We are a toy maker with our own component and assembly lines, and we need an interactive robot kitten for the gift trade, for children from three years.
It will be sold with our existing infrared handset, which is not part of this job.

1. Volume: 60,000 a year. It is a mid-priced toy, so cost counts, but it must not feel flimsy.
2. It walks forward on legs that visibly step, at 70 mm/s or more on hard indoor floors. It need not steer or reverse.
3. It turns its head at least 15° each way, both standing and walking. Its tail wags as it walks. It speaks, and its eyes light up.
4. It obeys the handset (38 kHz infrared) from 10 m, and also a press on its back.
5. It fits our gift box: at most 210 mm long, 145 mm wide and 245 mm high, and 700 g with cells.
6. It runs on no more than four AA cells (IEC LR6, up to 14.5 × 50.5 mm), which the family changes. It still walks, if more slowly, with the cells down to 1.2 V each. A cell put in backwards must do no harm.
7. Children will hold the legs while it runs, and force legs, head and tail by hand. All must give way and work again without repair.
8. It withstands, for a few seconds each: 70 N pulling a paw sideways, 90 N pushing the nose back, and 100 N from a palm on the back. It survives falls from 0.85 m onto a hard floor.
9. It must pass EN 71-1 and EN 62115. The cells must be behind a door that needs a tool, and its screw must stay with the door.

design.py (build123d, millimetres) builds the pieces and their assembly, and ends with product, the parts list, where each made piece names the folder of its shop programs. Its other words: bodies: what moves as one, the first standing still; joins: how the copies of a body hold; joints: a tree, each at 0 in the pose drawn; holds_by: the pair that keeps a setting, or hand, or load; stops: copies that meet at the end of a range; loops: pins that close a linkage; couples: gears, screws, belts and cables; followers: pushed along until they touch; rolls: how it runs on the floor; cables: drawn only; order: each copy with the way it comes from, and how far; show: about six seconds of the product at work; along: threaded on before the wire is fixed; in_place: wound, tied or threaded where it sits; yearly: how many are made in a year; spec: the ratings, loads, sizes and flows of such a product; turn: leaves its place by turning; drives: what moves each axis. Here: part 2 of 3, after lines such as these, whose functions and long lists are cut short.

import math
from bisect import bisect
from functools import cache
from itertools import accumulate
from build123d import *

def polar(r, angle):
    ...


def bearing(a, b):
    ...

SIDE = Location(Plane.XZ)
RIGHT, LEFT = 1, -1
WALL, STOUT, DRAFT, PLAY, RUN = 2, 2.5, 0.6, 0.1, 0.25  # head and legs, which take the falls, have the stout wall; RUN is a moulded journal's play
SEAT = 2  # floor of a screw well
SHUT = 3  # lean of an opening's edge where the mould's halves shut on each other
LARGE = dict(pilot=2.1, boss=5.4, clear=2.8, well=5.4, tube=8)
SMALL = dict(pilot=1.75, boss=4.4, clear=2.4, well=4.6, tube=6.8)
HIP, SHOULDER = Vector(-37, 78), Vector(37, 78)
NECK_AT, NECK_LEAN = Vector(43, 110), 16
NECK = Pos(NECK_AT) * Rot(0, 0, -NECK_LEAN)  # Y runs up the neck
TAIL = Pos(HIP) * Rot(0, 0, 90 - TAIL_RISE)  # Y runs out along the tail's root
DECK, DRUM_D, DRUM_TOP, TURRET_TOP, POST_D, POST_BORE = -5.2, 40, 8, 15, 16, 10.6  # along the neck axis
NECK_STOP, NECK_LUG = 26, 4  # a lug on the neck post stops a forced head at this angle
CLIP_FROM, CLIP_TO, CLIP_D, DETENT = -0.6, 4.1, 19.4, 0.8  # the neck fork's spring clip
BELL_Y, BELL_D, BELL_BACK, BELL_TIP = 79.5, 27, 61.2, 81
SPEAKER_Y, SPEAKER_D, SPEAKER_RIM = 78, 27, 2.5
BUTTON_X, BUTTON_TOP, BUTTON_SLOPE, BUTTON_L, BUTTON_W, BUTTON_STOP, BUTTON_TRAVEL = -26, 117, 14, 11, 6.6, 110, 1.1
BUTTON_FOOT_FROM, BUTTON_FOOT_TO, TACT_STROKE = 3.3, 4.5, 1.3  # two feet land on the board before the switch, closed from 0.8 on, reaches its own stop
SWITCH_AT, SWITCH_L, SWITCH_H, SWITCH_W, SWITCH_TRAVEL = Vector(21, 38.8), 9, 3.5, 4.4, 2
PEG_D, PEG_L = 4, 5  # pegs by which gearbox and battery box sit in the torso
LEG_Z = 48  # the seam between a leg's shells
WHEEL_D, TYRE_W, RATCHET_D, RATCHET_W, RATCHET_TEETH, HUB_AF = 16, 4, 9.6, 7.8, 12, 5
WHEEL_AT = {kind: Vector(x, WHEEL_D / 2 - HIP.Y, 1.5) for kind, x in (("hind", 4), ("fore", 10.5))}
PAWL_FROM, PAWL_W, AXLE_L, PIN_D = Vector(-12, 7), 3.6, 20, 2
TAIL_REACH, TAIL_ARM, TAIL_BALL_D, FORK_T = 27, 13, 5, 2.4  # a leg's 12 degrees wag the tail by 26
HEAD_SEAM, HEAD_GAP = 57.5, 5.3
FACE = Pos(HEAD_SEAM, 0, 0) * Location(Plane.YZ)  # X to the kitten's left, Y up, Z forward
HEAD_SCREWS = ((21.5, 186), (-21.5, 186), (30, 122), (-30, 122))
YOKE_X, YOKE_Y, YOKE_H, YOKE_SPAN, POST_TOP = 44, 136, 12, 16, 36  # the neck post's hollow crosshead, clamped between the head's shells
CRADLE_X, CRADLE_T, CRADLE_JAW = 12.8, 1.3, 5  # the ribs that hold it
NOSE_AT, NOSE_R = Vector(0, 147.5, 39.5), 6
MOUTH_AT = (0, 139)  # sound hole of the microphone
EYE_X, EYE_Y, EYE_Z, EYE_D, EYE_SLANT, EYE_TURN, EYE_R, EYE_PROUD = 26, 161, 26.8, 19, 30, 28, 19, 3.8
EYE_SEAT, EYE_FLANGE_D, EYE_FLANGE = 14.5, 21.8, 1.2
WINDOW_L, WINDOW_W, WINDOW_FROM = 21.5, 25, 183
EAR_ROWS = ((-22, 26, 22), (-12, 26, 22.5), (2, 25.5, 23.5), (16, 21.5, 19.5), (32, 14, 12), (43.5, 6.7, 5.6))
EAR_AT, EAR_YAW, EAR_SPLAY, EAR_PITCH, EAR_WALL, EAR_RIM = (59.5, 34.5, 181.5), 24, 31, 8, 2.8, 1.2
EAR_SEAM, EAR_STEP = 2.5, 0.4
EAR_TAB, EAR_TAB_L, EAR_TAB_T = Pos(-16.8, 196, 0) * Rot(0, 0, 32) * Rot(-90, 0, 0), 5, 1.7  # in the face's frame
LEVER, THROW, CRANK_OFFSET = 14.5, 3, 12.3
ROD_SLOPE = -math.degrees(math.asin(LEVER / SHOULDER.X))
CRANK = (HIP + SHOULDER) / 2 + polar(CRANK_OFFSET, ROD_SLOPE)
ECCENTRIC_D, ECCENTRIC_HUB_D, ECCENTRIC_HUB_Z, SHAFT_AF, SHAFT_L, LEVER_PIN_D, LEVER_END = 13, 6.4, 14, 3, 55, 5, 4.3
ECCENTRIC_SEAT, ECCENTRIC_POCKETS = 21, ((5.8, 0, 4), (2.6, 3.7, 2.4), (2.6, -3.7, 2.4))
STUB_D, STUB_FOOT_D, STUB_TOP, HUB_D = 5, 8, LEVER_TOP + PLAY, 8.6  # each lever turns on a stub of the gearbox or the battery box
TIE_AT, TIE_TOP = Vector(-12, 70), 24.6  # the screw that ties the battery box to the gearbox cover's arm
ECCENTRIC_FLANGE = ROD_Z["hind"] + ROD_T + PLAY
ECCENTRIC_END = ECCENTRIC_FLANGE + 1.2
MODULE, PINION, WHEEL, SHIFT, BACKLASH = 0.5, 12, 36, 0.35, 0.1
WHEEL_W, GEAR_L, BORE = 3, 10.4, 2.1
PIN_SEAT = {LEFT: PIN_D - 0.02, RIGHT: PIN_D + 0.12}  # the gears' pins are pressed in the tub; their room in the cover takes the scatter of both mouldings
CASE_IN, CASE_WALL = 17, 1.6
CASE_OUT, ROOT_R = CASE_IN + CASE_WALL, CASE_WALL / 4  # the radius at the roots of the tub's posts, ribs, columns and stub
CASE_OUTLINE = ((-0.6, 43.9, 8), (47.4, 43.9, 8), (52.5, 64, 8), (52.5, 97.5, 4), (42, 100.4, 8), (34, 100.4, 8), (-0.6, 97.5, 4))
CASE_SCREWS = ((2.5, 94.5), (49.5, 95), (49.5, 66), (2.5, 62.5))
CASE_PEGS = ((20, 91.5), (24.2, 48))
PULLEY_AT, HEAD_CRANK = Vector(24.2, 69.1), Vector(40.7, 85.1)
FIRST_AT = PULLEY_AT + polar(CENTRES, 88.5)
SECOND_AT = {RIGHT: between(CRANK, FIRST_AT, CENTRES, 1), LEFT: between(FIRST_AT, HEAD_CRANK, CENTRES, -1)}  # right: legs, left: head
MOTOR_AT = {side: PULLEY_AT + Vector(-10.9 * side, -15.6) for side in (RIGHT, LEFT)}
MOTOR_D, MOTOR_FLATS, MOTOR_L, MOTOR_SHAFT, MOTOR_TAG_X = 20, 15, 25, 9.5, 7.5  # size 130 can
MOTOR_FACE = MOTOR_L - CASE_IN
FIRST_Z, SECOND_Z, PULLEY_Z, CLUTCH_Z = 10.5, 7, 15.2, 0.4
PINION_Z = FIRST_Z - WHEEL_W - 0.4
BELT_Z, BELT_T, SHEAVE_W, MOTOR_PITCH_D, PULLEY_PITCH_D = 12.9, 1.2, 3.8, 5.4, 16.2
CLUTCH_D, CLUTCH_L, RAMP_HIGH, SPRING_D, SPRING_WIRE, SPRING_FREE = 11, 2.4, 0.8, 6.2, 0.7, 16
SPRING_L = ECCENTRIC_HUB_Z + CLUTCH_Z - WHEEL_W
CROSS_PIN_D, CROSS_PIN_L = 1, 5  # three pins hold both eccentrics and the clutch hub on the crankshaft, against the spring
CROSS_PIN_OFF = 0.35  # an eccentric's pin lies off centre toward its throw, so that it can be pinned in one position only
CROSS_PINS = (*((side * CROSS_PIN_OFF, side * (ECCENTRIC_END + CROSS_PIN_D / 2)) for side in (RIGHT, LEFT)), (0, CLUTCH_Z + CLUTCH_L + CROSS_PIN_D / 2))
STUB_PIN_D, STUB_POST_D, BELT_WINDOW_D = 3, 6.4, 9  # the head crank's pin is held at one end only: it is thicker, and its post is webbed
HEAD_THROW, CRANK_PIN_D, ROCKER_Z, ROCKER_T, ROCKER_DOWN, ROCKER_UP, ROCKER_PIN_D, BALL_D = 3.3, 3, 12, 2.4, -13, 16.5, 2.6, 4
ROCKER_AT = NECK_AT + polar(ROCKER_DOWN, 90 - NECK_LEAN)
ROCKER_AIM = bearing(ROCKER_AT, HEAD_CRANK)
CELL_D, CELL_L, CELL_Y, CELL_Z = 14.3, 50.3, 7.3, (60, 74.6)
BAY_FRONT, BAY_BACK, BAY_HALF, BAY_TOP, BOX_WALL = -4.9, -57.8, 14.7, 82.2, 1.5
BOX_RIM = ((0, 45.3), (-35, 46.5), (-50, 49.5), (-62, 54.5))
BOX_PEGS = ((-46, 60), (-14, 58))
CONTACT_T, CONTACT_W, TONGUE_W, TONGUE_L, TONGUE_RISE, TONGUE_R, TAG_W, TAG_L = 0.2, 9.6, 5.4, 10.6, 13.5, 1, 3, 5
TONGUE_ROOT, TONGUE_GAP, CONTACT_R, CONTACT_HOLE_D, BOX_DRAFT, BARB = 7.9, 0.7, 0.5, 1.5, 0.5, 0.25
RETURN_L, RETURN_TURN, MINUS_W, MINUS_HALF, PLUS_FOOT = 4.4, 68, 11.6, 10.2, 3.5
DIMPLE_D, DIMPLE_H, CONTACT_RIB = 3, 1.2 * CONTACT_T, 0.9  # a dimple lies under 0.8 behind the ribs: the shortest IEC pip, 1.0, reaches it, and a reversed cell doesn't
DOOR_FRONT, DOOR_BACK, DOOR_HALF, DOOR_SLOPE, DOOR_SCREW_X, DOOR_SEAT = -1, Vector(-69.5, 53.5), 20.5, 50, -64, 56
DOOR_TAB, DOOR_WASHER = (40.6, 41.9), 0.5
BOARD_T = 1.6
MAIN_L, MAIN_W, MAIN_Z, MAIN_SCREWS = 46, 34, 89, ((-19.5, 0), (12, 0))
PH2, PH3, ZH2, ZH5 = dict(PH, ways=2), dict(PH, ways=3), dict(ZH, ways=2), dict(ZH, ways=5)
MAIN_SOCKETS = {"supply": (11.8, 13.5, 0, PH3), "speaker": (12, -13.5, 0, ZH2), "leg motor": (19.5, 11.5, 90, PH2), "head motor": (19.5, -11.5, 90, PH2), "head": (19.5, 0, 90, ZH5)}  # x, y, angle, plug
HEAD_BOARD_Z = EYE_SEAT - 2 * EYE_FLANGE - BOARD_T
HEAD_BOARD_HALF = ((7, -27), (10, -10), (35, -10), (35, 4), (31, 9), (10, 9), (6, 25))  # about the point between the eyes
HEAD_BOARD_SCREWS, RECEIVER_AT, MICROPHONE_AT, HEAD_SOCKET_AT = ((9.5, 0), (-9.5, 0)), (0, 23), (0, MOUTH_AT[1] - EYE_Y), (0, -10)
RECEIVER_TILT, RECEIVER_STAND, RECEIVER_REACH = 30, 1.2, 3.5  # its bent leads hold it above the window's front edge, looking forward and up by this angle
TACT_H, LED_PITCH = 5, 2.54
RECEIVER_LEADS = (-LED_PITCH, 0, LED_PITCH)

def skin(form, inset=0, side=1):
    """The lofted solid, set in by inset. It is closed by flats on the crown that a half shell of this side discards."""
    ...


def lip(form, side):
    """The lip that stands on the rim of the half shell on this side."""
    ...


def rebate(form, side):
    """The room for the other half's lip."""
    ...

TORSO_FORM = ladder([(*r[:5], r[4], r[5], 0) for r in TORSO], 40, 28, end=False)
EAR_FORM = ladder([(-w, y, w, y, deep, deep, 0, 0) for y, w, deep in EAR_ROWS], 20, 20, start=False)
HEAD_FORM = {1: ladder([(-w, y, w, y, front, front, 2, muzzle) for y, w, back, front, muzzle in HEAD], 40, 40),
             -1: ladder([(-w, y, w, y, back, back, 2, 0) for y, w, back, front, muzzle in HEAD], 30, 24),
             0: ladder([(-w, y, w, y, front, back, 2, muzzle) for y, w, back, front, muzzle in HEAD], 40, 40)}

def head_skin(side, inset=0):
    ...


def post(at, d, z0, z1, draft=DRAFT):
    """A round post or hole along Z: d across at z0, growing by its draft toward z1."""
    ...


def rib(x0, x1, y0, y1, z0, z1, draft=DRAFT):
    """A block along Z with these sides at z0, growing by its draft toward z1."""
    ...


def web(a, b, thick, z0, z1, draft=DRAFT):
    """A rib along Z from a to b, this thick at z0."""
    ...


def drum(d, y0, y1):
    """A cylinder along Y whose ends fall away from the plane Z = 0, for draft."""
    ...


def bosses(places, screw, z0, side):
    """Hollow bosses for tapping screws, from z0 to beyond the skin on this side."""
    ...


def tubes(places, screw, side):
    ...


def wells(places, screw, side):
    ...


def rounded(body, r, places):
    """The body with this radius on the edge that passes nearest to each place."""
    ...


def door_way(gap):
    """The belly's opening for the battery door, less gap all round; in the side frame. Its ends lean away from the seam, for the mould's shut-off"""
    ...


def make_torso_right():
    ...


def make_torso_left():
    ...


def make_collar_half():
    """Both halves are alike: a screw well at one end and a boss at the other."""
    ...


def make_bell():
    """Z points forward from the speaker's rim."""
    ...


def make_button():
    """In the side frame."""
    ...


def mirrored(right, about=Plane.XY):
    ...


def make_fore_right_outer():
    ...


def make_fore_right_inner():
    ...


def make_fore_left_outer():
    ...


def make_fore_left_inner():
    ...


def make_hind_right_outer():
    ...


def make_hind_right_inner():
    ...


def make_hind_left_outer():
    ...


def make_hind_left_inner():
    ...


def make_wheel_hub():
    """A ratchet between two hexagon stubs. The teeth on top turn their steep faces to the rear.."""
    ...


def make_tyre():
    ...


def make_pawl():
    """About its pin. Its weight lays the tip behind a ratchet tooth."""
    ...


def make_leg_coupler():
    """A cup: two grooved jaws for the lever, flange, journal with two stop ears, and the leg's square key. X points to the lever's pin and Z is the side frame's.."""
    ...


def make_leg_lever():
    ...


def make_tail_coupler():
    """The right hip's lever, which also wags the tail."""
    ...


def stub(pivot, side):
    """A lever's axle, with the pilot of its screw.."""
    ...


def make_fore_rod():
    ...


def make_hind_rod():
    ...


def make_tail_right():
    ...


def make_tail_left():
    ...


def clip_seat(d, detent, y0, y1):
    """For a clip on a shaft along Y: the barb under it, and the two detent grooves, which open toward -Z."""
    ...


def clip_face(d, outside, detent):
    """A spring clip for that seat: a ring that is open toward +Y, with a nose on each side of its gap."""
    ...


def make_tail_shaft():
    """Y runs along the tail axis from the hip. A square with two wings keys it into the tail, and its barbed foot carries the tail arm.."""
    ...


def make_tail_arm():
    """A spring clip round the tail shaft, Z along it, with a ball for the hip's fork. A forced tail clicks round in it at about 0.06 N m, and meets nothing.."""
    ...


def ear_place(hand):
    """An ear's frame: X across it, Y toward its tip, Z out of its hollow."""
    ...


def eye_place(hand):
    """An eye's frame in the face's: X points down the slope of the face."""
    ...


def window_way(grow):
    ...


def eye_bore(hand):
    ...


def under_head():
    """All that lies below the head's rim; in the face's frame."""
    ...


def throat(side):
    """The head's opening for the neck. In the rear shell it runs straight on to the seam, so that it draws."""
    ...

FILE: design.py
def ear_notches():
    notch = EAR_TAB * rib(-EAR_TAB_T / 2 - PLAY, EAR_TAB_T / 2 + PLAY, -EAR_TAB_L / 2 - 0.3, EAR_TAB_L / 2 + 0.3, -4, 2, 0)
    return [notch, notch.mirror(Plane.YZ)]


def cradle(side):
    """Two T-ribs that bear on the neck post's yoke, their webs tied to the cheeks. The rear shell's also reach round it.."""
    seat, jaw = (YOKE_X - HEAD_SEAM, CRADLE_JAW) if side < 0 else (0, 0)
    high, t = YOKE_H / 2 + jaw, CRADLE_T / 2
    ribs = [rib(s * (CRADLE_X - t), s * (CRADLE_X + t), YOKE_Y - high, YOKE_Y + high, seat + 0.8 * jaw, 60 * side) + rib(s * CRADLE_X, s * 60, YOKE_Y - t, YOKE_Y + t, seat + 0.8 * jaw, 60 * side) for s in (1, -1)]
    pocket = rib(-YOKE_SPAN - PLAY, YOKE_SPAN + PLAY, YOKE_Y - YOKE_H / 2 - 0.05, YOKE_Y + YOKE_H / 2 + 0.05, seat, seat + jaw + 1, 3)
    return [r - pocket for r in ribs] if jaw else ribs


def make_head_rear():
    flanks = [(CRADLE_X - 1, YOKE_Y, -45), *((x, YOKE_Y + s * y, z) for s in (1, -1) for x, y, z in ((35, 1, -32), (CRADLE_X + 1, 1, -28), (CRADLE_X + 1, 6, -44 - 3 * s)))]
    room = rounded((head_skin(-1, STOUT) + throat(-1)).cut(*cradle(-1)), STOUT / 4, [(s * x, y, z) for x, y, z in flanks for s in (1, -1)])  # the cradle's ribs have a radius at their roots
    with BuildPart() as shell:
        add(head_skin(-1))
        split(bisect_by=Plane.XY, keep=Keep.BOTTOM)
        add(room.cut(*tubes(HEAD_SCREWS, LARGE, -1)), mode=Mode.SUBTRACT)
        add(rebate(HEAD_FORM[-1], -1), mode=Mode.SUBTRACT)
        add(wells(HEAD_SCREWS, LARGE, -1), mode=Mode.SUBTRACT)
        fillet([e for e in shell.edges(Select.NEW) if e.center().Z < -2 * SEAT], 0.3)  # the wells leave the skin at a slant; a radius takes the feather off their mouths
        add([*ear_notches(), under_head()], mode=Mode.SUBTRACT)
    return shell.part


def make_head_face():
    eyes = [eye_place(hand) for hand in (RIGHT, LEFT)]
    inside = [*bosses(HEAD_SCREWS, LARGE, 0, 1), *bosses([(x, EYE_Y + y) for x, y in HEAD_BOARD_SCREWS], SMALL, HEAD_BOARD_Z + BOARD_T, 1),
              *(eye * post((0, 0), EYE_D + 3.8, EYE_SEAT, 45, 1) for eye in eyes), *cradle(1)]
    with BuildPart() as shell:
        add(head_skin(1))
        split(bisect_by=Plane.XY)
        with Locations(NOSE_AT):
            Sphere(NOSE_R)
        add(head_skin(1, STOUT).cut(*inside), mode=Mode.SUBTRACT)
        add(lip(HEAD_FORM[1], 1))
        add([eye * post((-EYE_D / 2 - 1.05, 0), 1.3, EYE_SEAT - 2 * EYE_FLANGE + 0.2, EYE_SEAT, 1) for eye in eyes])  # keys of the eyes
        add([eye_bore(RIGHT), eye_bore(LEFT), post(MOUTH_AT, 1.6, 35, 50, 0), window_way(0), *ear_notches(), under_head(), throat(1)], mode=Mode.SUBTRACT)
    return shell.part


def ear_seat():
    """The head under the right ear, in the ear's frame."""
    return ear_place(RIGHT).inverse() * FACE * head_skin(0, -0.05)


def ear_tab():
    tip = (EAR_TAB_T - 0.6) / 2, (EAR_TAB_L - 0.6) / 2
    return ear_place(RIGHT).inverse() * FACE * EAR_TAB * rib(-tip[0], tip[0], -tip[1], tip[1], -2.4, 0.7, 5.5)


@cache
def ear():
    """A scoop with a rounded, raised rim; its root sits on the head, with a tab in the head's seam."""
    with BuildPart() as shell:
        add(skin(EAR_FORM, 0, -1))
        split(bisect_by=Plane.XY.offset(EAR_RIM), keep=Keep.BOTTOM)
        add(skin(EAR_FORM, EAR_WALL, -1), mode=Mode.SUBTRACT)
        split(bisect_by=Plane.ZX.offset(EAR_ROWS[0][0] + 1))
        fillet([e for e in shell.faces().sort_by(Axis.Z)[-1].edges() if e.length > 10], EAR_RIM - 0.1)
        add(rib(-40, 40, -40, 60, -EAR_SEAM, -40, 0) - skin(EAR_FORM, EAR_STEP, -1), mode=Mode.SUBTRACT)
        add(ear_seat(), mode=Mode.SUBTRACT)
        add(ear_tab())
    return shell.part


def make_ear_right():
    return ear()


def make_ear_left():
    return mirrored(ear(), Plane.YZ)


def eye_dome(inset, z0):
    """A slanted dome on a tube along Z, set in from the lens's outside."""
    centre = Vector(0, 0, EYE_Z) + Vector(math.sin(math.radians(EYE_SLANT)), 0, math.cos(math.radians(EYE_SLANT))) * (EYE_PROUD - EYE_R)
    return post((0, 0), EYE_D - 0.6 - 2 * inset, EYE_Z + 10, z0, 1) & Solid.make_sphere(EYE_R - inset, Plane(centre, x_dir=(0, 0, -1), z_dir=(0, 1, 0)))


def eye_cap(inset, wall, z0, pupil):
    with BuildPart() as cap:
        add(eye_dome(inset, z0 + 0.5))
        with BuildSketch(Plane.XY.offset(z0)):  # flange with its key notch
            Circle(EYE_FLANGE_D / 2)
            with Locations((-EYE_D / 2 - 1.6, 0)):
                SlotOverall(2.8, 1.6, mode=Mode.SUBTRACT)
        extrude(amount=EYE_FLANGE)
        add(eye_dome(inset + wall, z0 - 0.5), mode=Mode.SUBTRACT)
        if pupil:
            add(post((0, 0), pupil, EYE_Z + 10, EYE_SEAT), mode=Mode.SUBTRACT)
    return cap.part


def make_eye_lens():
    return eye_cap(0, 1.3, EYE_SEAT - EYE_FLANGE, 0)


def make_eye_backing():
    """The silvered dome behind a lens; the LED shines through its pupil."""
    return eye_cap(1.5, 1.1, EYE_SEAT - 2 * EYE_FLANGE, 6)


def make_forehead_window():
    """In the face's frame: flush with the skin, on a flange that is bonded under it."""
    with BuildPart() as window:
        add(head_skin(1) & window_way(-PLAY))
        add(head_skin(1, STOUT + 0.05) & window_way(1.8))
        add(head_skin(1, STOUT + 1.2), mode=Mode.SUBTRACT)
        split(bisect_by=Plane(Pos(0, WINDOW_FROM + 10, PLAY / 2) * Rot(1, 0, 0)))
    return window.part


def yoke(inset, z0, z1):
    """Half of the neck post's crosshead, which stands upright in the head, set in by inset at z0."""
    return NECK.inverse() * rib(YOKE_X + inset, HEAD_SEAM - inset, YOKE_Y - YOKE_H / 2 + inset, YOKE_Y + YOKE_H / 2 - inset, z0, z1)


def make_neck_post():
    """In the neck's frame: a hollow journal between two flanges, a stop lug, the yoke for the head, and a barbed foot with two detent grooves.."""
    foot, grooves = clip_seat(POST_D, DETENT, CLIP_FROM, CLIP_TO)
    with BuildPart() as neck:
        add([yoke(0.03, s * YOKE_SPAN, 0) for s in (1, -1)])
        add([yoke(WALL, 0, s * (YOKE_SPAN + 1)) for s in (1, -1)], mode=Mode.SUBTRACT)
        add([drum(POST_D, CLIP_FROM - 0.55, POST_TOP), drum(CLIP_D, CLIP_TO + PLAY, DRUM_TOP - WALL - 0.25), drum(POST_D + 6, TURRET_TOP + PLAY, TURRET_TOP + 2.2), foot])
        add(rib(-NECK_LUG / 2, NECK_LUG / 2, TURRET_TOP - 2.6, TURRET_TOP + 1, -POST_D / 2 - 2.2, 1 - POST_D / 2))
        add([*grooves, neck_bore()], mode=Mode.SUBTRACT)
    return neck.part


def neck_bore():
    return Rot(-90, 0, 0) * post((0, 0), POST_BORE, POST_TOP + 1, -4)


def make_neck_fork():
    """A spring clip round the neck post, Z up the neck, with two cheeks for the rocker's ball. Its noses ride out of their grooves at about 0.09 N m.."""
    gap, ball = BALL_D / 2 + 0.15, ROCKER_DOWN + ROCKER_UP
    with BuildPart() as fork:
        extrude(Pos(0, 0, CLIP_FROM) * clip_face(POST_D, CLIP_D, DETENT), amount=CLIP_TO - CLIP_FROM, dir=(0, 0, 1))
        for root, top in ((POST_D / 2 + 0.3, CLIP_TO), (CLIP_D / 2 + 0.2, ball + 1.9)):
            add([rib(s * gap, s * (gap + 2), -root, -ROCKER_Z - 3.6, ball - 1.4, top, 0) for s in (1, -1)])
    return fork.part


# ---------------------------------------------------------------- gearbox

def gear_face(teeth, shift):
    """An involute gear of 20 degrees with a tooth on +X."""
    pitch, pressure = MODULE * teeth / 2, math.radians(20)
    base, root, tip = pitch * math.cos(pressure), pitch + MODULE * (shift - 1.25), pitch + MODULE * (shift + 1)
    involute = lambda r: math.tan(a := math.acos(min(base / r, 1))) - a
    width = lambda r: math.degrees((MODULE * (math.pi / 2 + 2 * shift * math.tan(pressure)) - BACKLASH / 2) / 2 / pitch + involute(pitch) - involute(r))
    radii, step, edges = (root, (root + tip) / 2, tip), 360 / teeth, []
    for k in range(teeth):
        rise, fall = ([polar(r, k * step + s * width(r)) for r in radii] for s in (-1, 1))
        edges += [Edge.make_three_point_arc(*rise), Edge.make_line(rise[2], fall[2]), Edge.make_three_point_arc(*fall[::-1]), Edge.make_line(fall[0], polar(root, (k + 1) * step - width(root)))]
    return Face(Wire(edges))


def in_mesh(wheel_at, wheel_angle, pinion_at):
    """The angle at which a pinion stands in mesh with a wheel."""
    way = bearing(wheel_at, pinion_at)
    return way + 180 + 180 / PINION - (wheel_angle - way) * WHEEL / PINION


def make_compound_gear():
    with BuildPart() as gear:
        extrude(gear_face(WHEEL, -SHIFT), amount=WHEEL_W, dir=(0, 0, -1))
        extrude(gear_face(PINION, SHIFT), amount=GEAR_L, dir=(0, 0, -1))
        Hole(BORE / 2)
    return gear.part


def sheave(pitch_d, hub_d, z0, z1):
    """The half section of a pulley for the square belt, between the ends of its hub."""
    groove, rim, a, b = (pitch_d - BELT_T) / 2, (pitch_d + BELT_T + 0.4) / 2, BELT_T / 2 + 0.1, SHEAVE_W / 2
    steps = ((hub_d / 2, b), (rim, b), (rim, a + 0.2), (groove, a))
    points = [(0, z1), (hub_d / 2, z1), *((r, BELT_Z + z) for r, z in steps), *((r, BELT_Z - z) for r, z in steps[::-1]), (hub_d / 2, z0), (0, z0)]
    return Face(Wire.make_polygon([(r, 0, z) for r, z in points]))


def make_pulley_pinion():
    with BuildPart() as pulley:
        revolve(sheave(PULLEY_PITCH_D, 4.4, PINION_Z + 1, PULLEY_Z), axis=Axis.Z)
        extrude(Pos(0, 0, PINION_Z) * gear_face(PINION, SHIFT), amount=WHEEL_W + 1, dir=(0, 0, 1))
        add(post((0, 0), 4.3, PLAY, PINION_Z))
        add([post((0, 0), BORE, PINION_Z, PULLEY_Z, 0), post((0, 0), BORE, PINION_Z, 0)], mode=Mode.SUBTRACT)
    return pulley.part


def make_motor_pulley():
    with BuildPart() as pulley:
        revolve(sheave(MOTOR_PITCH_D, 4.4, MOTOR_FACE + 2.2, PULLEY_Z + 0.4), axis=Axis.Z)
        Hole((PIN_D - 0.03) / 2, depth=2 * PULLEY_Z)
    return pulley.part


def ramps(grow):
    """Four ramp teeth that point down from Z = 0."""
    section = Face(Wire.make_polygon([(3, y, z) for y, z in ((-1 - grow, 0.2), (-0.3 - grow, -RAMP_HIGH - grow), (0.3 + grow, -RAMP_HIGH - grow), (1 + grow, 0.2))]))
    return [Rot(0, 0, 90 * k) * Pos(-5 * grow, 0, 0) * Solid.extrude(section, (CLUTCH_D / 2 - 3.3 + 10 * grow, 0, 0)) for k in range(4)]


def make_clutch_wheel():
    """Free on the corners of the crankshaft; the spring holds its notches on the hub's ramps."""
    with BuildPart() as gear:
        extrude(gear_face(WHEEL, -SHIFT), amount=WHEEL_W, dir=(0, 0, -1))
        Hole(SHAFT_AF / math.sqrt(2) + 0.05)
        add(ramps(0.02), mode=Mode.SUBTRACT)
    return gear.part


def shaft_hole(z0, z1):
    """A snug seat for the crankshaft from z0, where it has a lead-in, to z1; beyond, it is free."""
    square = lambda af: [af / 2 * s for s in (-1, 1, -1, 1)]
    return [rib(*square(SHAFT_AF - 0.03), z0 - 2, z1, 0), rib(*square(SHAFT_AF - 0.03), z0 + 0.5, z0 - 2, 20), rib(*square(SHAFT_AF + 0.1), z1, z1 + 8)]


def make_clutch_hub():
    with BuildPart() as hub:
        add([post((0, 0), CLUTCH_D, 0, CLUTCH_L, 0), *ramps(0)])
        add(shaft_hole(0, CLUTCH_L), mode=Mode.SUBTRACT)
    return hub.part


def make_clutch_spring():
    with BuildPart() as spring:
        Cylinder(SPRING_D / 2, SPRING_L, align=(Align.CENTER, Align.CENTER, Align.MIN))
        Hole(SPRING_D / 2 - SPRING_WIRE)
    return spring.part


def make_crankshaft():
    with BuildPart() as shaft:
        Box(SHAFT_AF, SHAFT_AF, SHAFT_L)
        with Locations(*[Pos(SHAFT_AF / 2, y, z) * Rot(0, 90, 0) for y, z in CROSS_PINS]):
            CounterSinkHole(CROSS_PIN_D / 2, CROSS_PIN_D / 2 + 0.2, counter_sink_angle=90)
    return shaft.part


def make_eccentric():
    """X points along the throw. The hub is the crankshaft's journal, and the flange keeps both rods on.
    Its end boss comes flush with the shaft's end, which stops a flat ram, and the slot in it guides the cross pin."""
    face, flange, slot = CASE_OUT + 0.15, ECCENTRIC_FLANGE, (CROSS_PIN_D + PLAY) / 2
    with BuildPart() as eccentric:
        add(post((0, 0), ECCENTRIC_HUB_D, ECCENTRIC_HUB_Z, face, 0))
        add(post((THROW, 0), ECCENTRIC_D, flange, face, -DRAFT))
        chamfer(eccentric.edges().filter_by(GeomType.CIRCLE).filter_by(lambda e: e.radius > ECCENTRIC_HUB_D / 2 + 1 and e.center().Z < face + 1), 0.2)
        add([post((THROW, 0), ECCENTRIC_D + 2.6, flange, ECCENTRIC_END, 0), post((0, 0), ECCENTRIC_HUB_D, ECCENTRIC_END, SHAFT_L / 2, 0)])
        add(rib(CROSS_PIN_OFF - slot, CROSS_PIN_OFF + slot, -ECCENTRIC_HUB_D, ECCENTRIC_HUB_D, ECCENTRIC_END, SHAFT_L, 0), mode=Mode.SUBTRACT)
        add([*shaft_hole(ECCENTRIC_HUB_Z, ECCENTRIC_SEAT), *(post((x, y), d, face + 1.6, flange + 2) for x, y, d in ECCENTRIC_POCKETS)], mode=Mode.SUBTRACT)
    return eccentric.part


def make_head_crank():
    """The head train's last wheel, with the pin that swings the rocker. Its blind bore keeps the stub pin in."""
    with BuildPart() as gear:
        extrude(gear_face(WHEEL, -SHIFT), amount=WHEEL_W, dir=(0, 0, 1))
        add([post((0, 0), STUB_PIN_D + 1.9, -SECOND_Z - 1, 0), post((0, 0), STUB_PIN_D + 1.9, WHEEL_W + 1, WHEEL_W)])
        add(post((HEAD_THROW, 0), 4, ROCKER_Z - ROCKER_T / 2 - PLAY, WHEEL_W))
        add(post((HEAD_THROW, 0), CRANK_PIN_D, WHEEL_W, ROCKER_Z + ROCKER_T / 2 + 0.5, 0))
        add(post((0, 0), STUB_PIN_D + PLAY, WHEEL_W - 0.3, -SECOND_Z - 1, BOX_DRAFT), mode=Mode.SUBTRACT)
    return gear.part


def make_rocker():
    """About its pivot: a slot for the crank's pin below, a ball tooth for the neck's fork above."""
    up = 90 - NECK_LEAN
    reach = (HEAD_CRANK - ROCKER_AT).length
    with BuildPart() as rocker:
        with BuildSketch():
            Circle(3.4)
            with Locations(polar((reach + HEAD_THROW) / 2, ROCKER_AIM)):
                SlotCenterToCenter(reach + HEAD_THROW + 0.2, CRANK_PIN_D + 3.4, rotation=ROCKER_AIM)
            Polygon(polar(2.6, up - 90), polar(ROCKER_UP - 1, up) + polar(1.1, up - 90), polar(ROCKER_UP - 1, up) + polar(1.1, up + 90), polar(2.6, up + 90), align=None)
            with Locations(polar(reach, ROCKER_AIM)):
                SlotCenterToCenter(2 * HEAD_THROW + 0.4, CRANK_PIN_D + 0.2, rotation=ROCKER_AIM, mode=Mode.SUBTRACT)
            Circle(ROCKER_PIN_D / 2 + PLAY, mode=Mode.SUBTRACT)
        extrude(amount=ROCKER_T / 2, both=True)
        with Locations(polar(ROCKER_UP, up)):
            Sphere(BALL_D / 2, rotation=(0, 0, up))
    return rocker.part


def case_face(inset, z):
    with BuildSketch(Plane.XY.offset(z)) as plan:
        Polygon(*[corner[:2] for corner in CASE_OUTLINE], align=None)
        for x, y, r in CASE_OUTLINE:
            fillet(plan.vertices().sort_by_distance((x, y, 0))[0], r)
        if inset:
            offset(amount=-inset)
    return plan.face().moved(Pos(0, 0, z - plan.face().center().Z))


def case_fittings(side):
    """What stands on the inner face of the cover (RIGHT) or the tub's floor (LEFT), and the holes in that wall."""
    wall = side * CASE_IN
    shoulders = ((PULLEY_AT, PULLEY_Z), (FIRST_AT, FIRST_Z), (SECOND_AT[side], SECOND_Z), (SECOND_AT[-side], GEAR_L - SECOND_Z))
    pins = [(at, side * (z + PLAY)) for at, z in shoulders]
    front, back = MOTOR_AT[side], MOTOR_AT[-side]
    stands = [*(post(at, 4.3, z, wall + side) for at, z in pins), post(CRANK, ECCENTRIC_HUB_D + 3.2, side * (PULLEY_Z + PLAY), wall + side),
              *(post(front + Vector(x * side, y), 3, side * MOTOR_FACE, wall + side) for x, y in ((-7, 0), (6.5, -3)))]
    seat = lambda at, z: z if abs(z) > CASE_IN - 4 else wall - side * 3
    holes = [*(post(at, PIN_SEAT[side], seat(at, z), wall + side * 0.6, 0) for at, z in pins), *(post(at, max(BORE, PIN_SEAT[side]), seat(at, z), z - side * 0.1) for at, z in pins if seat(at, z) != z),
             post(CRANK, ECCENTRIC_HUB_D + 2 * PLAY, side * 14, side * 20, 0), post(front, PIN_D + 1.2 if side == RIGHT else BELT_WINDOW_D, wall - side * 0.5, side * 20, 0),
             post(back, 10.1, wall - side * 0.5, side * 20, 0), rib(back.X - MOTOR_TAG_X - 1, back.X + MOTOR_TAG_X + 1, back.Y - 1.7, back.Y + 1.7, wall - side * 0.5, side * 20, 0)]
    return stands, holes


def case_pegs(side):
    """The pegs that seat the gearbox, the fore lever's stub, and a fork that keeps a motor's leads off the levers."""
    y = MOTOR_AT[side].Y
    fork = [rib(1, 3.4, y + s * 1.15, y + s * 2.6, side * (CASE_OUT + 8), side * (CASE_OUT - 0.6)) for s in (1, -1)]
    return [*(post(at, PEG_D - PLAY, side * (CASE_OUT + PEG_L), side * CASE_OUT) for at in CASE_PEGS), stub(SHOULDER, side), *fork]


def rocker_window():
    return rib(ROCKER_AT.X - 6, ROCKER_AT.X + 6, ROCKER_AT.Y - 4, ROCKER_AT.Y + 6, ROCKER_Z - ROCKER_T / 2 - PLAY, CASE_IN + 1, SHUT)


def tub_body(inset):
    """The tub's block, set in by inset; its floor runs into the walls in a radius, half a wall on the inside."""
    with BuildPart() as body:
        extrude(case_face(inset, CASE_IN), amount=CASE_IN + CASE_OUT - inset, dir=(0, 0, -1), taper=BOX_DRAFT)
        fillet(body.edges().group_by(Axis.Z)[0], 1.5 * CASE_WALL - inset)
    return body.part


def make_gearbox_tub():
    stands, holes = case_fittings(LEFT)
    motor = MOTOR_AT[RIGHT]
    y0, y1, low = motor.Y - MOTOR_FLATS / 2 - 0.3, motor.Y + MOTOR_FLATS / 2 + 0.3, -CASE_IN - 1
    cradle = [rib(PULLEY_AT.X - 0.6, PULLEY_AT.X + 0.6, 40, 56, MOTOR_FACE, low)]
    for side, at in MOTOR_AT.items():
        cradle += [rib(at.X - side * 6, at.X - side * 3, y1, y1 + 1.2, MOTOR_FACE, low), rib(at.X - side * (MOTOR_D / 2 + 0.3), at.X - side * 16, at.Y - 0.6, at.Y + 0.6, MOTOR_FACE, low)]
    columns = [*(Pos(*at) * Rot(0, 0, -45) * post((0, 0), SMALL["boss"], CASE_IN, low) for at in CASE_SCREWS), post(ROCKER_AT, 4.2, ROCKER_Z, low)]
    crank = -SECOND_Z - 1 - PLAY  # the head crank's post is webbed to the front wall, the rocker's column and the next gear's post
    stands += [post(HEAD_CRANK, STUB_POST_D, crank, low, 1), *(web(HEAD_CRANK, to, 1.2, crank - 0.3, low, 1) for to in (HEAD_CRANK + Vector(12, 0), ROCKER_AT, SECOND_AT[LEFT]))]
    holes.append(post(HEAD_CRANK, STUB_PIN_D - 0.02, crank, -CASE_IN - 0.6, 0))
    with BuildPart() as tub:
        add(tub_body(0))
        with BuildPart(mode=Mode.SUBTRACT) as room:
            add(tub_body(CASE_WALL))
            add([*stands, *cradle, *columns], mode=Mode.SUBTRACT)
            fillet([e for e in room.edges(Select.NEW) if e.bounding_box().min.Z < 2 - CASE_IN], ROOT_R)
            add((post(motor, MOTOR_D + 0.3, -CASE_IN, 1 - CASE_IN) & rib(0, PULLEY_AT.X, y0 + 0.2, y1 - 0.2, -CASE_IN, 0, 0)).cut(*cradle))  # the radii are let out where the leg motor stands on the floor
        add(rocker_window(), mode=Mode.SUBTRACT)
        add([post(ROCKER_AT, ROCKER_PIN_D, ROCKER_Z - 2, CASE_IN - 0.3, 0), *case_pegs(LEFT)])
        fillet(tub.edges(Select.NEW).sort_by_distance((SHOULDER.X - STUB_D, SHOULDER.Y, -CASE_OUT))[0], ROOT_R)
        add([*holes, *(post(at, SMALL["pilot"], CASE_IN, CASE_IN - 7, -DRAFT) for at in CASE_SCREWS), *(post(at, 2.2, CASE_IN - 11, -CASE_OUT) for at in CASE_SCREWS)], mode=Mode.SUBTRACT)
    return tub.part


def tie_boss(grow, top):
    return post(TIE_AT, SMALL["boss"] + grow, top, BAY_HALF + 0.8)


def make_gearbox_cover():
    """Its arm takes the battery box by the hip's stub and one screw, so that the whole linkage is built and run on the bench."""
    stands, holes = case_fittings(RIGHT)
    with BuildPart() as cover:
        extrude(case_face(0, CASE_IN), amount=CASE_WALL, dir=(0, 0, 1))
        with BuildSketch(Plane.XY.offset(CASE_IN)):
            Polygon((1, 64), (1, 85), (HIP.X, HIP.Y + 6.5), (HIP.X, HIP.Y - 6.5), (TIE_AT.X, 64), align=None)
            with Locations(HIP):
                Circle(6.6)
        extrude(amount=CASE_WALL)
        add([*stands, post(ROCKER_AT, 5, ROCKER_Z + ROCKER_T / 2 + PLAY, CASE_IN + 1), *case_pegs(RIGHT), post(TIE_AT, SMALL["tube"] + 0.4, TIE_TOP, CASE_OUT)])
        add([*holes, post(ROCKER_AT, ROCKER_PIN_D + PLAY, CASE_IN, ROCKER_Z), *(post(at, SMALL["clear"], CASE_IN, TIE_TOP, 0) for at in (*CASE_SCREWS, TIE_AT))], mode=Mode.SUBTRACT)
        add([tie_boss(0.2, TIE_TOP - CASE_WALL), post(HIP, STUB_FOOT_D + 0.2, CASE_OUT, CASE_IN)], mode=Mode.SUBTRACT)
    return cover.part


# ---------------------------------------------------------------- battery box and boards

def end_wall(way):
    """The inner face of the bay's front (1) or rear (-1) wall: X runs down it from the top, Z into the bay."""
    down = polar(1, BOX_DRAFT)
    return Location(Plane((BAY_FRONT if way > 0 else BAY_BACK, 0, BAY_TOP), x_dir=(way * down.Y, 0, -down.X), z_dir=(-way * down.X, 0, -down.Y)))


def contact_grooves(way):
    """The ribs on an end wall, with the wedge grooves that the contacts are pressed into; each ends at its contact's stop."""
    x, upper, lower, lip = BAY_FRONT if way > 0 else BAY_BACK, BAY_TOP - CELL_Z[1], BAY_TOP - CELL_Z[0], CONTACT_W / 2 - 0.65
    foot = CELL_Z[0] - CONTACT_W / 2
    ribs = [rib(x + CONTACT_RIB, x - CONTACT_RIB, a, b, foot, BAY_TOP + 1) for a, b in ((CELL_Y + lip, BAY_HALF + 1), (lip - CELL_Y, CELL_Y - lip), (-CELL_Y - lip, -BAY_HALF - 1))]
    seats, grooves = ((0, CONTACT_W), (lower - MINUS_HALF, MINUS_W)) if way > 0 else ((upper - CONTACT_W / 2, CONTACT_W),), []
    for top, wide in seats:
        wedge = [(top, 0), (top + 30, 0), (top + 30, CONTACT_T + 0.54), (top, CONTACT_T - 0.04)]
        grooves += [end_wall(way) * Solid.extrude(Face(Wire.make_polygon([(u, y - wide / 2 + 0.05, v) for u, v in wedge])), (0, wide - 0.1, 0)) for y in (CELL_Y, -CELL_Y)]
    return [r.cut(*grooves) for r in ribs]


def tongue_slots():
    """The slots in the front wall for the lower tongues' tips and the leads of their contacts."""
    return [rib(BAY_FRONT - 0.5, BAY_FRONT + BOX_WALL + 1, y - TONGUE_W / 2 - 0.4, y + TONGUE_W / 2 + 0.4, CELL_Z[0] + MINUS_HALF - 2, 40, SHUT) for y in (CELL_Y, -CELL_Y)]


def box_peg(at, side):
    return SIDE * post(at, PEG_D - PLAY, side * (BAY_HALF + BOX_WALL + PEG_L), side * (BAY_HALF + 0.8))

def under_box():
    points = [*BOX_RIM, (-90, BOX_RIM[-1][1]), (-90, 30), (BOX_RIM[0][0], 30)]
    return Solid.extrude(Face(Wire.make_polygon([(x, -50, z) for x, z in points])), (0, 100, 0))


def bay(grow, foot):
    """The cells' bay, grown by grow and open at foot; its corners have a radius, half a wall on the inside."""
    with BuildPart() as body:
        add(rib(BAY_BACK - grow, BAY_FRONT + grow, -BAY_HALF - grow, BAY_HALF + grow, BAY_TOP + grow, foot, BOX_DRAFT))
        fillet(body.edges() - body.edges().group_by(Axis.Z)[0], BOX_WALL / 2 + grow)
    return body.part


def make_battery_box():
    top = BAY_TOP + BOX_WALL
    screws = [(BUTTON_X + x, y) for x, y in MAIN_SCREWS]
    plus_seat = rib(BAY_FRONT - 2, BAY_FRONT, -CELL_Y - CONTACT_W / 2, CELL_Y + CONTACT_W / 2, BAY_TOP, BAY_TOP - 2, BOX_DRAFT)  # square, for the plus contacts' shoulders
    with BuildPart() as box:
        add(bay(BOX_WALL, 44))
        add([box_peg(at, side) for at in BOX_PEGS for side in (RIGHT, LEFT)])
        add([post((DOOR_SCREW_X, 0), LARGE["boss"], DOOR_SEAT + 8, DOOR_SEAT), rib(DOOR_SCREW_X, BAY_BACK - 1, -1, 1, DOOR_SEAT + 7.5, DOOR_SEAT)])
        add([*(post(at, SMALL["boss"], MAIN_Z, top) for at in screws), rib(BUTTON_X - 0.8, BUTTON_X + 0.8, -BAY_HALF - 1, BAY_HALF + 1, MAIN_Z, BAY_TOP)])  # the rib props the board under the button
        add([SIDE * (stub(HIP, side) + post(HIP, STUB_FOOT_D, side * CASE_OUT, side * (BAY_HALF + 0.8))) for side in (RIGHT, LEFT)])
        add(SIDE * (tie_boss(0, TIE_TOP - CASE_WALL) - post(TIE_AT, SMALL["pilot"], TIE_TOP - CASE_WALL, CASE_IN - 0.3, -DRAFT)))
        add((bay(0, 43) + plus_seat).cut(*contact_grooves(1), *contact_grooves(-1)), mode=Mode.SUBTRACT)
        add([end_wall(1) * rib(-BOX_WALL - 1, 1, y - TAG_W / 2 - 0.2, y + TAG_W / 2 + 0.2, 0, 1, 0) for y in (CELL_Y, -CELL_Y)], mode=Mode.SUBTRACT)
        add([under_box(), *tongue_slots(), post((DOOR_SCREW_X, 0), LARGE["pilot"], DOOR_SEAT, DOOR_SEAT + 8, -DRAFT), *(post(at, SMALL["pilot"], MAIN_Z, top - 0.4, -DRAFT) for at in screws)], mode=Mode.SUBTRACT)
    return box.part


def door_well():
    return post((DOOR_SCREW_X, 0), LARGE["well"], DOOR_SEAT - SEAT, 40) + post((DOOR_SCREW_X, 0), LARGE["clear"], DOOR_SEAT + 1, 40, 0)


def make_battery_door():
    """A piece of the belly, with a tab in front, a screw well behind and two ribs that hold the cells up."""
    ribs = [rib(x - 0.55, x + 0.55, -BAY_HALF + 2, BAY_HALF - 2, CELL_Z[0] - CELL_D / 2 - PLAY, 30) for x in (-16, -42)]
    with BuildPart() as door:
        add(SIDE * (skin(TORSO_FORM) & door_way(0.2)))
        add((SIDE * skin(TORSO_FORM, WALL)).cut(*ribs, post((DOOR_SCREW_X, 0), LARGE["tube"] - 0.6, DOOR_SEAT - DOOR_WASHER, 40)), mode=Mode.SUBTRACT)
        add([rib(DOOR_FRONT - 2.4, DOOR_FRONT, -6, 6, DOOR_TAB[0] - 1.1, DOOR_TAB[1], 0) & SIDE * door_way(0.2), rib(DOOR_FRONT - 2.4, DOOR_FRONT + 2, -6, 6, *DOOR_TAB, 0)])
        add(door_well(), mode=Mode.SUBTRACT)
    return door.part


def barb(x, y, dx, dy):
    """A tooth on an edge that runs anticlockwise through this point; it bites into the groove's side."""
    return [(x - dx, y - dy, 0.3), (x + BARB * dy, y - BARB * dx, 0.3), (x + dx, y + dy, 0.3)]


def contact_outline(kind):
    """A contact's blank about its cell's axis (a bridge's: the upper cell's), with X toward the door: corners and their radii."""
    w, r, top = (MINUS_W if kind == "minus" else CONTACT_W) / 2, CONTACT_R, CELL_Z[1] - BAY_TOP
    tag = lambda x, way, long: [(x + way * along, way * y * TAG_W / 2, r) for along, y in ((0, -1), (long, -1), (long, 1), (0, 1))]
    start, end, tooth = {"bridge": (-w, CELL_Z[1] - CELL_Z[0] + w, 12.5), "plus": (top, PLUS_FOOT, top + 2), "minus": (-MINUS_HALF, MINUS_HALF - 0.8, 0)}[kind]
    foot, head = tag(end, 1, 3) if kind == "minus" else [], tag(start, -1, TAG_L) if kind == "plus" else []
    return [(start, -w, r), *barb(tooth, -w, 1, 0), (end, -w, r), *foot, (end, w, r), *barb(tooth, w, -1, 0), (start, w, r), *head]


TONGUE_BEND, RETURN_BEND = (math.radians(turn) * (TONGUE_R + CONTACT_T / 2) for turn in (TONGUE_RISE, RETURN_TURN))
TONGUE_CREST = TONGUE_ROOT - TONGUE_BEND - TONGUE_L  # these lie in the flat blank
TONGUE_TIP = {"bridge": TONGUE_CREST, "minus": TONGUE_CREST - RETURN_BEND - RETURN_L}
CONTACT_HOLE = {"bridge": (TONGUE_ROOT + 2.2, 0), "plus": (CELL_Z[1] - BAY_TOP - TAG_L + 1.5, 0), "minus": (MINUS_HALF + 0.7, 0)}  # pilot; on a tag also the wire's eye
DIMPLE_AT = {"bridge": (CELL_Z[1] - CELL_Z[0], 0), "plus": (0, 0)}


def tongue_section(kind):
    """The tongue's side view: it rises from its root, and a minus contact's turns back at the crest."""
    legs = [(-TONGUE_RISE, TONGUE_L), *[(RETURN_TURN, RETURN_L)] * (kind == "minus")]
    at, way, sides = Vector(TONGUE_ROOT, CONTACT_T / 2), 180, {1: [], -1: []}
    for turn, long in legs:
        across = math.copysign(90, turn)
        centre = at + polar(TONGUE_R + CONTACT_T / 2, way + across)
        for s, edges in sides.items():
            arc = [centre + polar(TONGUE_R + CONTACT_T / 2, way - across + turn * k / 2) + polar(s * CONTACT_T / 2, way + 90 + turn * k / 2) for k in range(3)]
            edges += [Edge.make_three_point_arc(*arc), Edge.make_line(arc[2], arc[2] + polar(long, way + turn))]
        way += turn
        at = centre + polar(TONGUE_R + CONTACT_T / 2, way - across) + polar(long, way)
    ends = [Edge.make_line(sides[1][k] @ u, sides[-1][k] @ u) for k, u in ((0, 0), (-1, 1))]
    return Plane.XZ * Face(Wire([*sides[1], *sides[-1], *ends]))


def contact(kind):
    with BuildPart() as plate:
        with BuildSketch() as blank:
            Polygon(*[corner[:2] for corner in contact_outline(kind)], align=None)
            for x, y, r in contact_outline(kind):
                fillet(blank.vertices().sort_by_distance((x, y, 0))[0], r)
            with Locations(CONTACT_HOLE[kind]):
                Circle(CONTACT_HOLE_D / 2, mode=Mode.SUBTRACT)
            if kind in TONGUE_TIP:
                with Locations((TONGUE_ROOT, 0)):
                    Rectangle(TONGUE_ROOT - TONGUE_TIP[kind] + TONGUE_GAP, TONGUE_W + 2 * TONGUE_GAP, align=(Align.MAX, Align.CENTER), mode=Mode.SUBTRACT)
        extrude(amount=CONTACT_T)
        if kind in TONGUE_TIP:
            extrude(tongue_section(kind), amount=TONGUE_W / 2, both=True)
        if kind in DIMPLE_AT:
            add(post(DIMPLE_AT[kind], DIMPLE_D, CONTACT_T + DIMPLE_H, CONTACT_T, 45))
            add(post(DIMPLE_AT[kind], DIMPLE_D, DIMPLE_H, -1, 45), mode=Mode.SUBTRACT)
    return plate.part


def make_bridge_contact():
    return contact("bridge")


def make_minus_contact():
    return contact("minus")


def make_plus_contact():
    return contact("plus")


HEAD_BOARD = [*HEAD_BOARD_HALF, *((-x, y) for x, y in HEAD_BOARD_HALF[::-1])]
MAIN_BOARD = [(x * MAIN_L / 2, y * MAIN_W / 2) for x, y in ((1, -1), (1, 1), (-1, 1), (-1, -1))]
BOARD_R = 1.5


def bare_board(corners, screws, leads=()):
    with BuildPart() as board:
        with BuildSketch() as plan:
            Polygon(*corners, align=None)
            fillet(plan.vertices(), BOARD_R)
            with Locations(*screws):
                Circle(SMALL["clear"] / 2, mode=Mode.SUBTRACT)
            for at in leads:
                with Locations(at):
                    Circle(0.45, mode=Mode.SUBTRACT)
        extrude(amount=BOARD_T)
    return board.part


def make_main_board():
    return bare_board(MAIN_BOARD, MAIN_SCREWS)


def make_head_board():
    leds = [(hand * EYE_X + s * LED_PITCH / 2, 0) for hand in (RIGHT, LEFT) for s in (1, -1)]
    return bare_board(HEAD_BOARD, HEAD_BOARD_SCREWS, [*leds, *((RECEIVER_AT[0] + x, RECEIVER_AT[1]) for x in RECEIVER_LEADS)])


# ---------------------------------------------------------------- bought parts

def make_screw(d, long, washer=0):
    """A pan head tapping screw with a cross recess, and with a washer head of this diameter."""
    head, high = 1.9 * d, 0.83 * d
    with BuildPart() as screw:
        with BuildSketch(Plane.XZ):
            Polygon((0, -long), (0.1 * d, -long), (d / 2, 0.8 * d - long), (d / 2, 0), (head / 2, 0), (head / 2, 0.58 * high), (head / 3, high), (0, high), align=None)
        revolve(axis=Axis.Z)
        if washer:
            add(post((0, 0), washer, 0, 0.6, 0))
        with Locations((0, 0, high)):
            Box(d, 0.22 * d, high, mode=Mode.SUBTRACT)
            Box(0.22 * d, d, high, mode=Mode.SUBTRACT)
    return screw.part


def make_pin(long, d=PIN_D):
    with BuildPart() as pin:
        Cylinder(d / 2, long, align=(Align.CENTER, Align.CENTER, Align.MIN))
        chamfer(pin.edges().filter_by(GeomType.CIRCLE), 0.2)
    return pin.part


def make_spring_pin():
    with BuildPart() as pin:
        Cylinder(CROSS_PIN_D / 2 + 0.01, CROSS_PIN_L)
        Hole(CROSS_PIN_D / 2 - 0.2)
    return pin.part


def make_retaining_washer():
    """It grips the door screw's thread, so that the screw stays in the door."""
    with BuildPart() as washer:
        Cylinder(2.5, DOOR_WASHER, align=(Align.CENTER, Align.CENTER, Align.MAX))
        Hole(1.3)
    return washer.part


def make_motor_can():
    with BuildPart() as can:
        with BuildSketch():
            Circle(MOTOR_D / 2)
            Rectangle(MOTOR_D, MOTOR_FLATS, mode=Mode.INTERSECT)
        extrude(amount=-MOTOR_L)
        add([post((0, 0), 6, 0, 1.6, 0), post((0, 0), 10, -MOTOR_L, -MOTOR_L - 2, 0)])
        add([rib(x - 0.2, x + 0.2, -1, 1, -MOTOR_L, -MOTOR_L - 3.5, 0) for x in (MOTOR_TAG_X, -MOTOR_TAG_X)])
        add([post((0, 0), 12.6, -2, -20, 0), post((0, 0), PIN_D + 0.06, 2, -MOTOR_L - 1.2, 0)], mode=Mode.SUBTRACT)
    return can.part


def make_motor_rotor():
    """The knurl under the pulley stands 0.1 over the shaft; it is drawn plain"""
    with BuildPart() as rotor:
        add([post((0, 0), PIN_D, MOTOR_SHAFT, -MOTOR_L - 1, 0), post((0, 0), 12, -2.2, -19.8, 0)])
    return rotor.part


def make_belt():
    """X runs from the motor's pulley to the large one."""
    span = (PULLEY_AT - MOTOR_AT[RIGHT]).length
    lean = math.degrees(math.asin((PULLEY_PITCH_D - MOTOR_PITCH_D) / 2 / span))
    with BuildPart() as belt:
        with BuildSketch():
            for grow, mode in ((BELT_T / 2, Mode.ADD), (-BELT_T / 2, Mode.SUBTRACT)):
                small, large, far = MOTOR_PITCH_D / 2 + grow, PULLEY_PITCH_D / 2 + grow, Vector(span, 0)
                with BuildLine():
                    a = ThreePointArc(polar(small, 90 + lean), (-small, 0), polar(small, -90 - lean))
                    b = ThreePointArc(far + polar(large, -90 - lean), far + Vector(large, 0), far + polar(large, 90 + lean))
                    Line(a @ 1, b @ 0)
                    Line(b @ 1, a @ 0)
                make_face(mode=mode)
        extrude(amount=BELT_T / 2, both=True)
    return belt.part


def make_cell():
    with BuildPart() as cell:
        Cylinder(CELL_D / 2, CELL_L - 1.2, align=(Align.CENTER, Align.CENTER, Align.MIN))
        chamfer(cell.edges().filter_by(GeomType.CIRCLE), 0.45)
        add(post((0, 0), 5.1, CELL_L - 1.2, CELL_L, 0))
    return cell.part


def make_speaker():
    """Its rim lies on Z = 0, and it sounds toward +Z."""
    with BuildPart() as speaker:
        with BuildSketch(Plane.XZ):
            r = SPEAKER_D / 2
            Polygon((0, -0.6), (4, -1.6), (r - 2.5, -0.5), (r - 2.5, 0), (r, 0), (r, -SPEAKER_RIM), (9, -SPEAKER_RIM), (8, -3.5), (6, -3.5), (6, -5.5), (0, -5.5), align=None)
        revolve(axis=Axis.Z)
        add([rib(x - 1, x + 1, 9, 11.5, -SPEAKER_RIM, -SPEAKER_RIM - 1.2, 0) for x in (-2.5, 2.5)])
    return speaker.part


def make_switch_body():
    """In the side frame, standing on the belly's floor."""
    with BuildPart() as body:
        add(rib(-SWITCH_L / 2, SWITCH_L / 2, 0, SWITCH_H, -SWITCH_W / 2, SWITCH_W / 2, 0))
        add([rib(x - 0.3, x + 0.3, 1.8, 2.2, 0, -SWITCH_W / 2 - 3, 0) for x in (-2, 0, 2)])
        add([rib(-2 - SWITCH_TRAVEL / 2, 2 + SWITCH_TRAVEL / 2, 0.4, 1.6, -1.7, 1.7, 0), rib(-1.1 - SWITCH_TRAVEL / 2, 1.1 + SWITCH_TRAVEL / 2, 0, 1, -1.3, 1.3, 0)], mode=Mode.SUBTRACT)
    return body.part


def make_switch_knob():
    with BuildPart() as knob:
        add([rib(-2, 2, 0.45, 1.55, -1.65, 1.65, 0), rib(-1, 1, -3.6, 1, -1.2, 1.2, 0)])
    return knob.part


def make_tact_body():
    with BuildPart() as body:
        add(rib(-3, 3, -3, 3, 0, 3.5, 0))
        add([post((0, 0), 4.6, 2.2 - TACT_STROKE, 3, 0), post((0, 0), 3.6, 2.5, 4, 0)], mode=Mode.SUBTRACT)
    return body.part


def make_tact_plunger():
    with BuildPart() as plunger:
        add([post((0, 0), 4.5, 2.2, 3, 0), post((0, 0), 3.5, 3, TACT_H, 0)])
    return plunger.part


def jst_block(jst, less, z0, z1):
    half_l, half_w = (jst["ways"] - 1) * jst["pitch"] / 2 + jst["end"] - less, jst["wide"] / 2 - less
    return rib(-half_l, half_l, -half_w, half_w, z0, z1, 0)


def plug_shape(jst, tight=0):
    """What enters the socket, with its key."""
    return jst_block(jst, 0.65 - tight, 1.5, jst["high"]) + rib(-0.6, 0.6, 0, jst["wide"] / 2, 2.5, jst["high"], 0)


def make_socket(jst):
    """JST PH or ZH, upright, with its keyway."""
    with BuildPart() as socket:
        add(jst_block(jst, 0, 0, jst["high"]))
        add(plug_shape(jst), mode=Mode.SUBTRACT)
    return socket.part


def make_plug(jst):
    with BuildPart() as plug:
        add([plug_shape(jst, 0.015), jst_block(jst, 0, jst["high"], jst["mated"])])
    return plug.part


def make_led():
    with BuildPart() as led:
        Cylinder(2.5, 8.6, align=(Align.CENTER, Align.CENTER, Align.MIN))
        fillet(led.edges().sort_by(Axis.Z)[-1], 2.4)
        add([post((0, 0), 5.8, 0, 1, 0), *(rib(x - 0.25, x + 0.25, -0.25, 0.25, -4, 0, 0) for x in (LED_PITCH / 2, -LED_PITCH / 2))])
    return led.part


def make_receiver():
    """Its leads are crimped to seat on the board's back, Z = 0, and bent up toward +Y, so that the lens looks over the board's edge."""
    lean = polar(1, RECEIVER_TILT)
    bend = Location(Plane((0, 0, -RECEIVER_STAND), x_dir=(-1, 0, 0), z_dir=(0, lean.X, -lean.Y)))
    with BuildPart() as receiver:
        for x in RECEIVER_LEADS:
            add([rib(x - 0.25, x + 0.25, -0.2, 0.2, 0, BOARD_T + 1, 0), rib(x - 0.6, x + 0.6, -0.2, 0.2, -RECEIVER_STAND - 0.3, 0, 0), bend * rib(x - 0.25, x + 0.25, -0.2, 0.2, 0, RECEIVER_REACH, 0)])
        with Locations(bend * Pos(0, 0, RECEIVER_REACH)):
            add([rib(-3, 3, -1.4, 1.4, 0, 7, 0), Solid.make_sphere(2, Plane((0, 1.4, 4), z_dir=(0, 1, 0)), angle1=0)])
    return receiver.part


def make_microphone():
    with BuildPart() as microphone:
        Cylinder(3, 2.7, align=(Align.CENTER, Align.CENTER, Align.MIN))
        chamfer(microphone.edges().sort_by(Axis.Z)[-1], 0.3)
    return microphone.part


# ---------------------------------------------------------------- places

def flank(side, at=(0, 0), z=0, angle=0):
    """The place of a piece drawn for the right side; on the left it is turned over."""
    x, y = tuple(at)[:2]
    return SIDE * Pos(x, y, side * z) * Rot(0, 0, angle) * Rot(90 - 90 * side, 0, 0)


def world(at, z=0):
    """A point of the side frame in the product's."""
    x, y = tuple(at)[:2]
    return [x, -z, y]


PIVOT = {"fore": SHOULDER, "hind": HIP}
LEGS = [(kind, side) for kind in PIVOT for side in (RIGHT, LEFT)]
LEVER_ANGLE = {"fore": ROD_SLOPE - 90, "hind": ROD_SLOPE + 90}
MAIN = Pos(BUTTON_X, 0, MAIN_Z)
EYE_BOARD = FACE * Pos(0, EYE_Y, HEAD_BOARD_Z)
SOCKET_PLACE = {name: MAIN * Pos(x, y, BOARD_T) * Rot(0, 0, angle) for name, (x, y, angle, jst) in MAIN_SOCKETS.items()}
SOCKET_PLACE["eyes"] = EYE_BOARD * Pos(*HEAD_SOCKET_AT, 0) * Rot(0, 180, 0)
TWO_WAY, FIVE_WAY = ("leg motor", "head motor"), ("head", "eyes")
CONTACT_PLACE = {kind: [end_wall(way) * Pos(BAY_TOP - z, y, 0) for y in (-CELL_Y * way, CELL_Y * way)] for kind, way, z in (("plus", 1, CELL_Z[1]), ("minus", 1, CELL_Z[0]), ("bridge", -1, CELL_Z[1]))}


def leg_place(kind, side):
    return SIDE * Pos(PIVOT[kind].X, PIVOT[kind].Y, side * LEG_Z)


def paw_place(kind, side, offset=Vector(0, 0, 0)):
    at = WHEEL_AT[kind] + offset
    return leg_place(kind, side) * Pos(at.X, at.Y, side * at.Z)


def train_angles(side):
    """The angles of a train's second gear, first gear and pulley pinion, from its last wheel back."""
    at, angle, angles = *((CRANK, ROD_SLOPE) if side == RIGHT else (HEAD_CRANK, ROCKER_AIM)), []
    for pinion_at in (SECOND_AT[side], FIRST_AT, PULLEY_AT):
        at, angle = pinion_at, in_mesh(at, angle, pinion_at)
        angles.append(angle)
    return angles


def cell_place(y, z, plus):
    """A cell with its plus end on the contact of the front (1) or rear (-1) wall."""
    tip = (end_wall(plus) * Pos(BAY_TOP - z, 0, CONTACT_T + DIMPLE_H)).position
    return Pos(tip.X - plus * CELL_L, y, z) * Rot(0, 90 * plus, 0)


if __name__ == "__main__":
    both = (RIGHT, LEFT)
    gear, pinion, pulley, belt, can, rotor = make_compound_gear(), make_pulley_pinion(), make_motor_pulley(), make_belt(), make_motor_can(), make_motor_rotor()
    eccentric, fore_rod, hind_rod, leg_coupler, leg_lever = make_eccentric(), make_fore_rod(), make_hind_rod(), make_leg_coupler(), make_leg_lever()
    hub, tyre, pawl, axle, gear_pin = make_wheel_hub(), make_tyre(), make_pawl(), make_pin(AXLE_L), make_pin(2 * CASE_IN + 1)
    collar, lens, backing, led, cell = make_collar_half(), make_eye_lens(), make_eye_backing(), make_led(), make_cell()
    plus, minus, bridge = make_plus_contact(), make_minus_contact(), make_bridge_contact()
    screw, long_screw, small_screw, washer_screw = make_screw(2.6, 8), make_screw(2.6, 12), make_screw(2.2, 6.5), make_screw(2.2, 6.5, 7)
    socket2, plug2, socket5, plug5, cross_pin = make_socket(PH2), make_plug(PH2), make_socket(ZH5), make_plug(ZH5), make_spring_pin()
    assembly = Compound(children=[
        SIDE * make_torso_left(),  # Torso left-1
        SIDE * make_torso_right(),  # Torso right-1
        *[SIDE * NECK * Rot(0, turn, 0) * collar for turn in (0, 180)],  # Collar half
        Pos(BELL_BACK, 0, BELL_Y) * Location(Plane.YZ) * make_bell(),  # Bell-1
        SIDE * make_button(),  # Back button-1
        leg_place("fore", RIGHT) * make_fore_right_outer(),  # Fore right outer-1
        leg_place("fore", RIGHT) * make_fore_right_inner(),  # Fore right inner-1
        leg_place("fore", LEFT) * make_fore_left_outer(),  # Fore left outer-1
        leg_place("fore", LEFT) * make_fore_left_inner(),  # Fore left inner-1
        leg_place("hind", RIGHT) * make_hind_right_outer(),  # Hind right outer-1
        leg_place("hind", RIGHT) * make_hind_right_inner(),  # Hind right inner-1
        leg_place("hind", LEFT) * make_hind_left_outer(),  # Hind left outer-1
        leg_place("hind", LEFT) * make_hind_left_inner(),  # Hind left inner-1
        *[paw_place(*leg) * hub for leg in LEGS],  # Wheel hub
        *[paw_place(*leg) * Pos(0, 0, s * (RATCHET_W + TYRE_W) / 2) * tyre for leg in LEGS for s in both],  # Tyre
        *[paw_place(*leg, PAWL_FROM) * pawl for leg in LEGS],  # Pawl
        *[paw_place(*leg, at) * Pos(0, 0, -AXLE_L / 2) * axle for leg in LEGS for at in (Vector(0, 0), PAWL_FROM)],  # Paw pin
        *[flank(side, PIVOT[kind], 0, LEVER_ANGLE[kind]) * leg_coupler for kind, side in LEGS],  # Leg coupler
        *[flank(side, PIVOT[kind], 0, LEVER_ANGLE[kind]) * leg_lever for kind, side in LEGS if (kind, side) != ("hind", RIGHT)],  # Leg lever
        flank(RIGHT, HIP, 0, LEVER_ANGLE["hind"]) * make_tail_coupler(),  # Tail coupler-1
        SIDE * make_tail_right(),  # Tail right-1
        SIDE * make_tail_left(),  # Tail left-1
        SIDE * TAIL * make_tail_shaft(),  # Tail shaft-1
        SIDE * TAIL * Pos(0, TAIL_REACH, 0) * Rot(-90, 0, 0) * make_tail_arm(),  # Tail arm-1
        SIDE * NECK * make_neck_post(),  # Neck post-1
        SIDE * NECK * Rot(-90, 0, 0) * make_neck_fork(),  # Neck fork-1
        FACE * make_head_rear(),  # Head rear-1
        FACE * make_head_face(),  # Head face-1
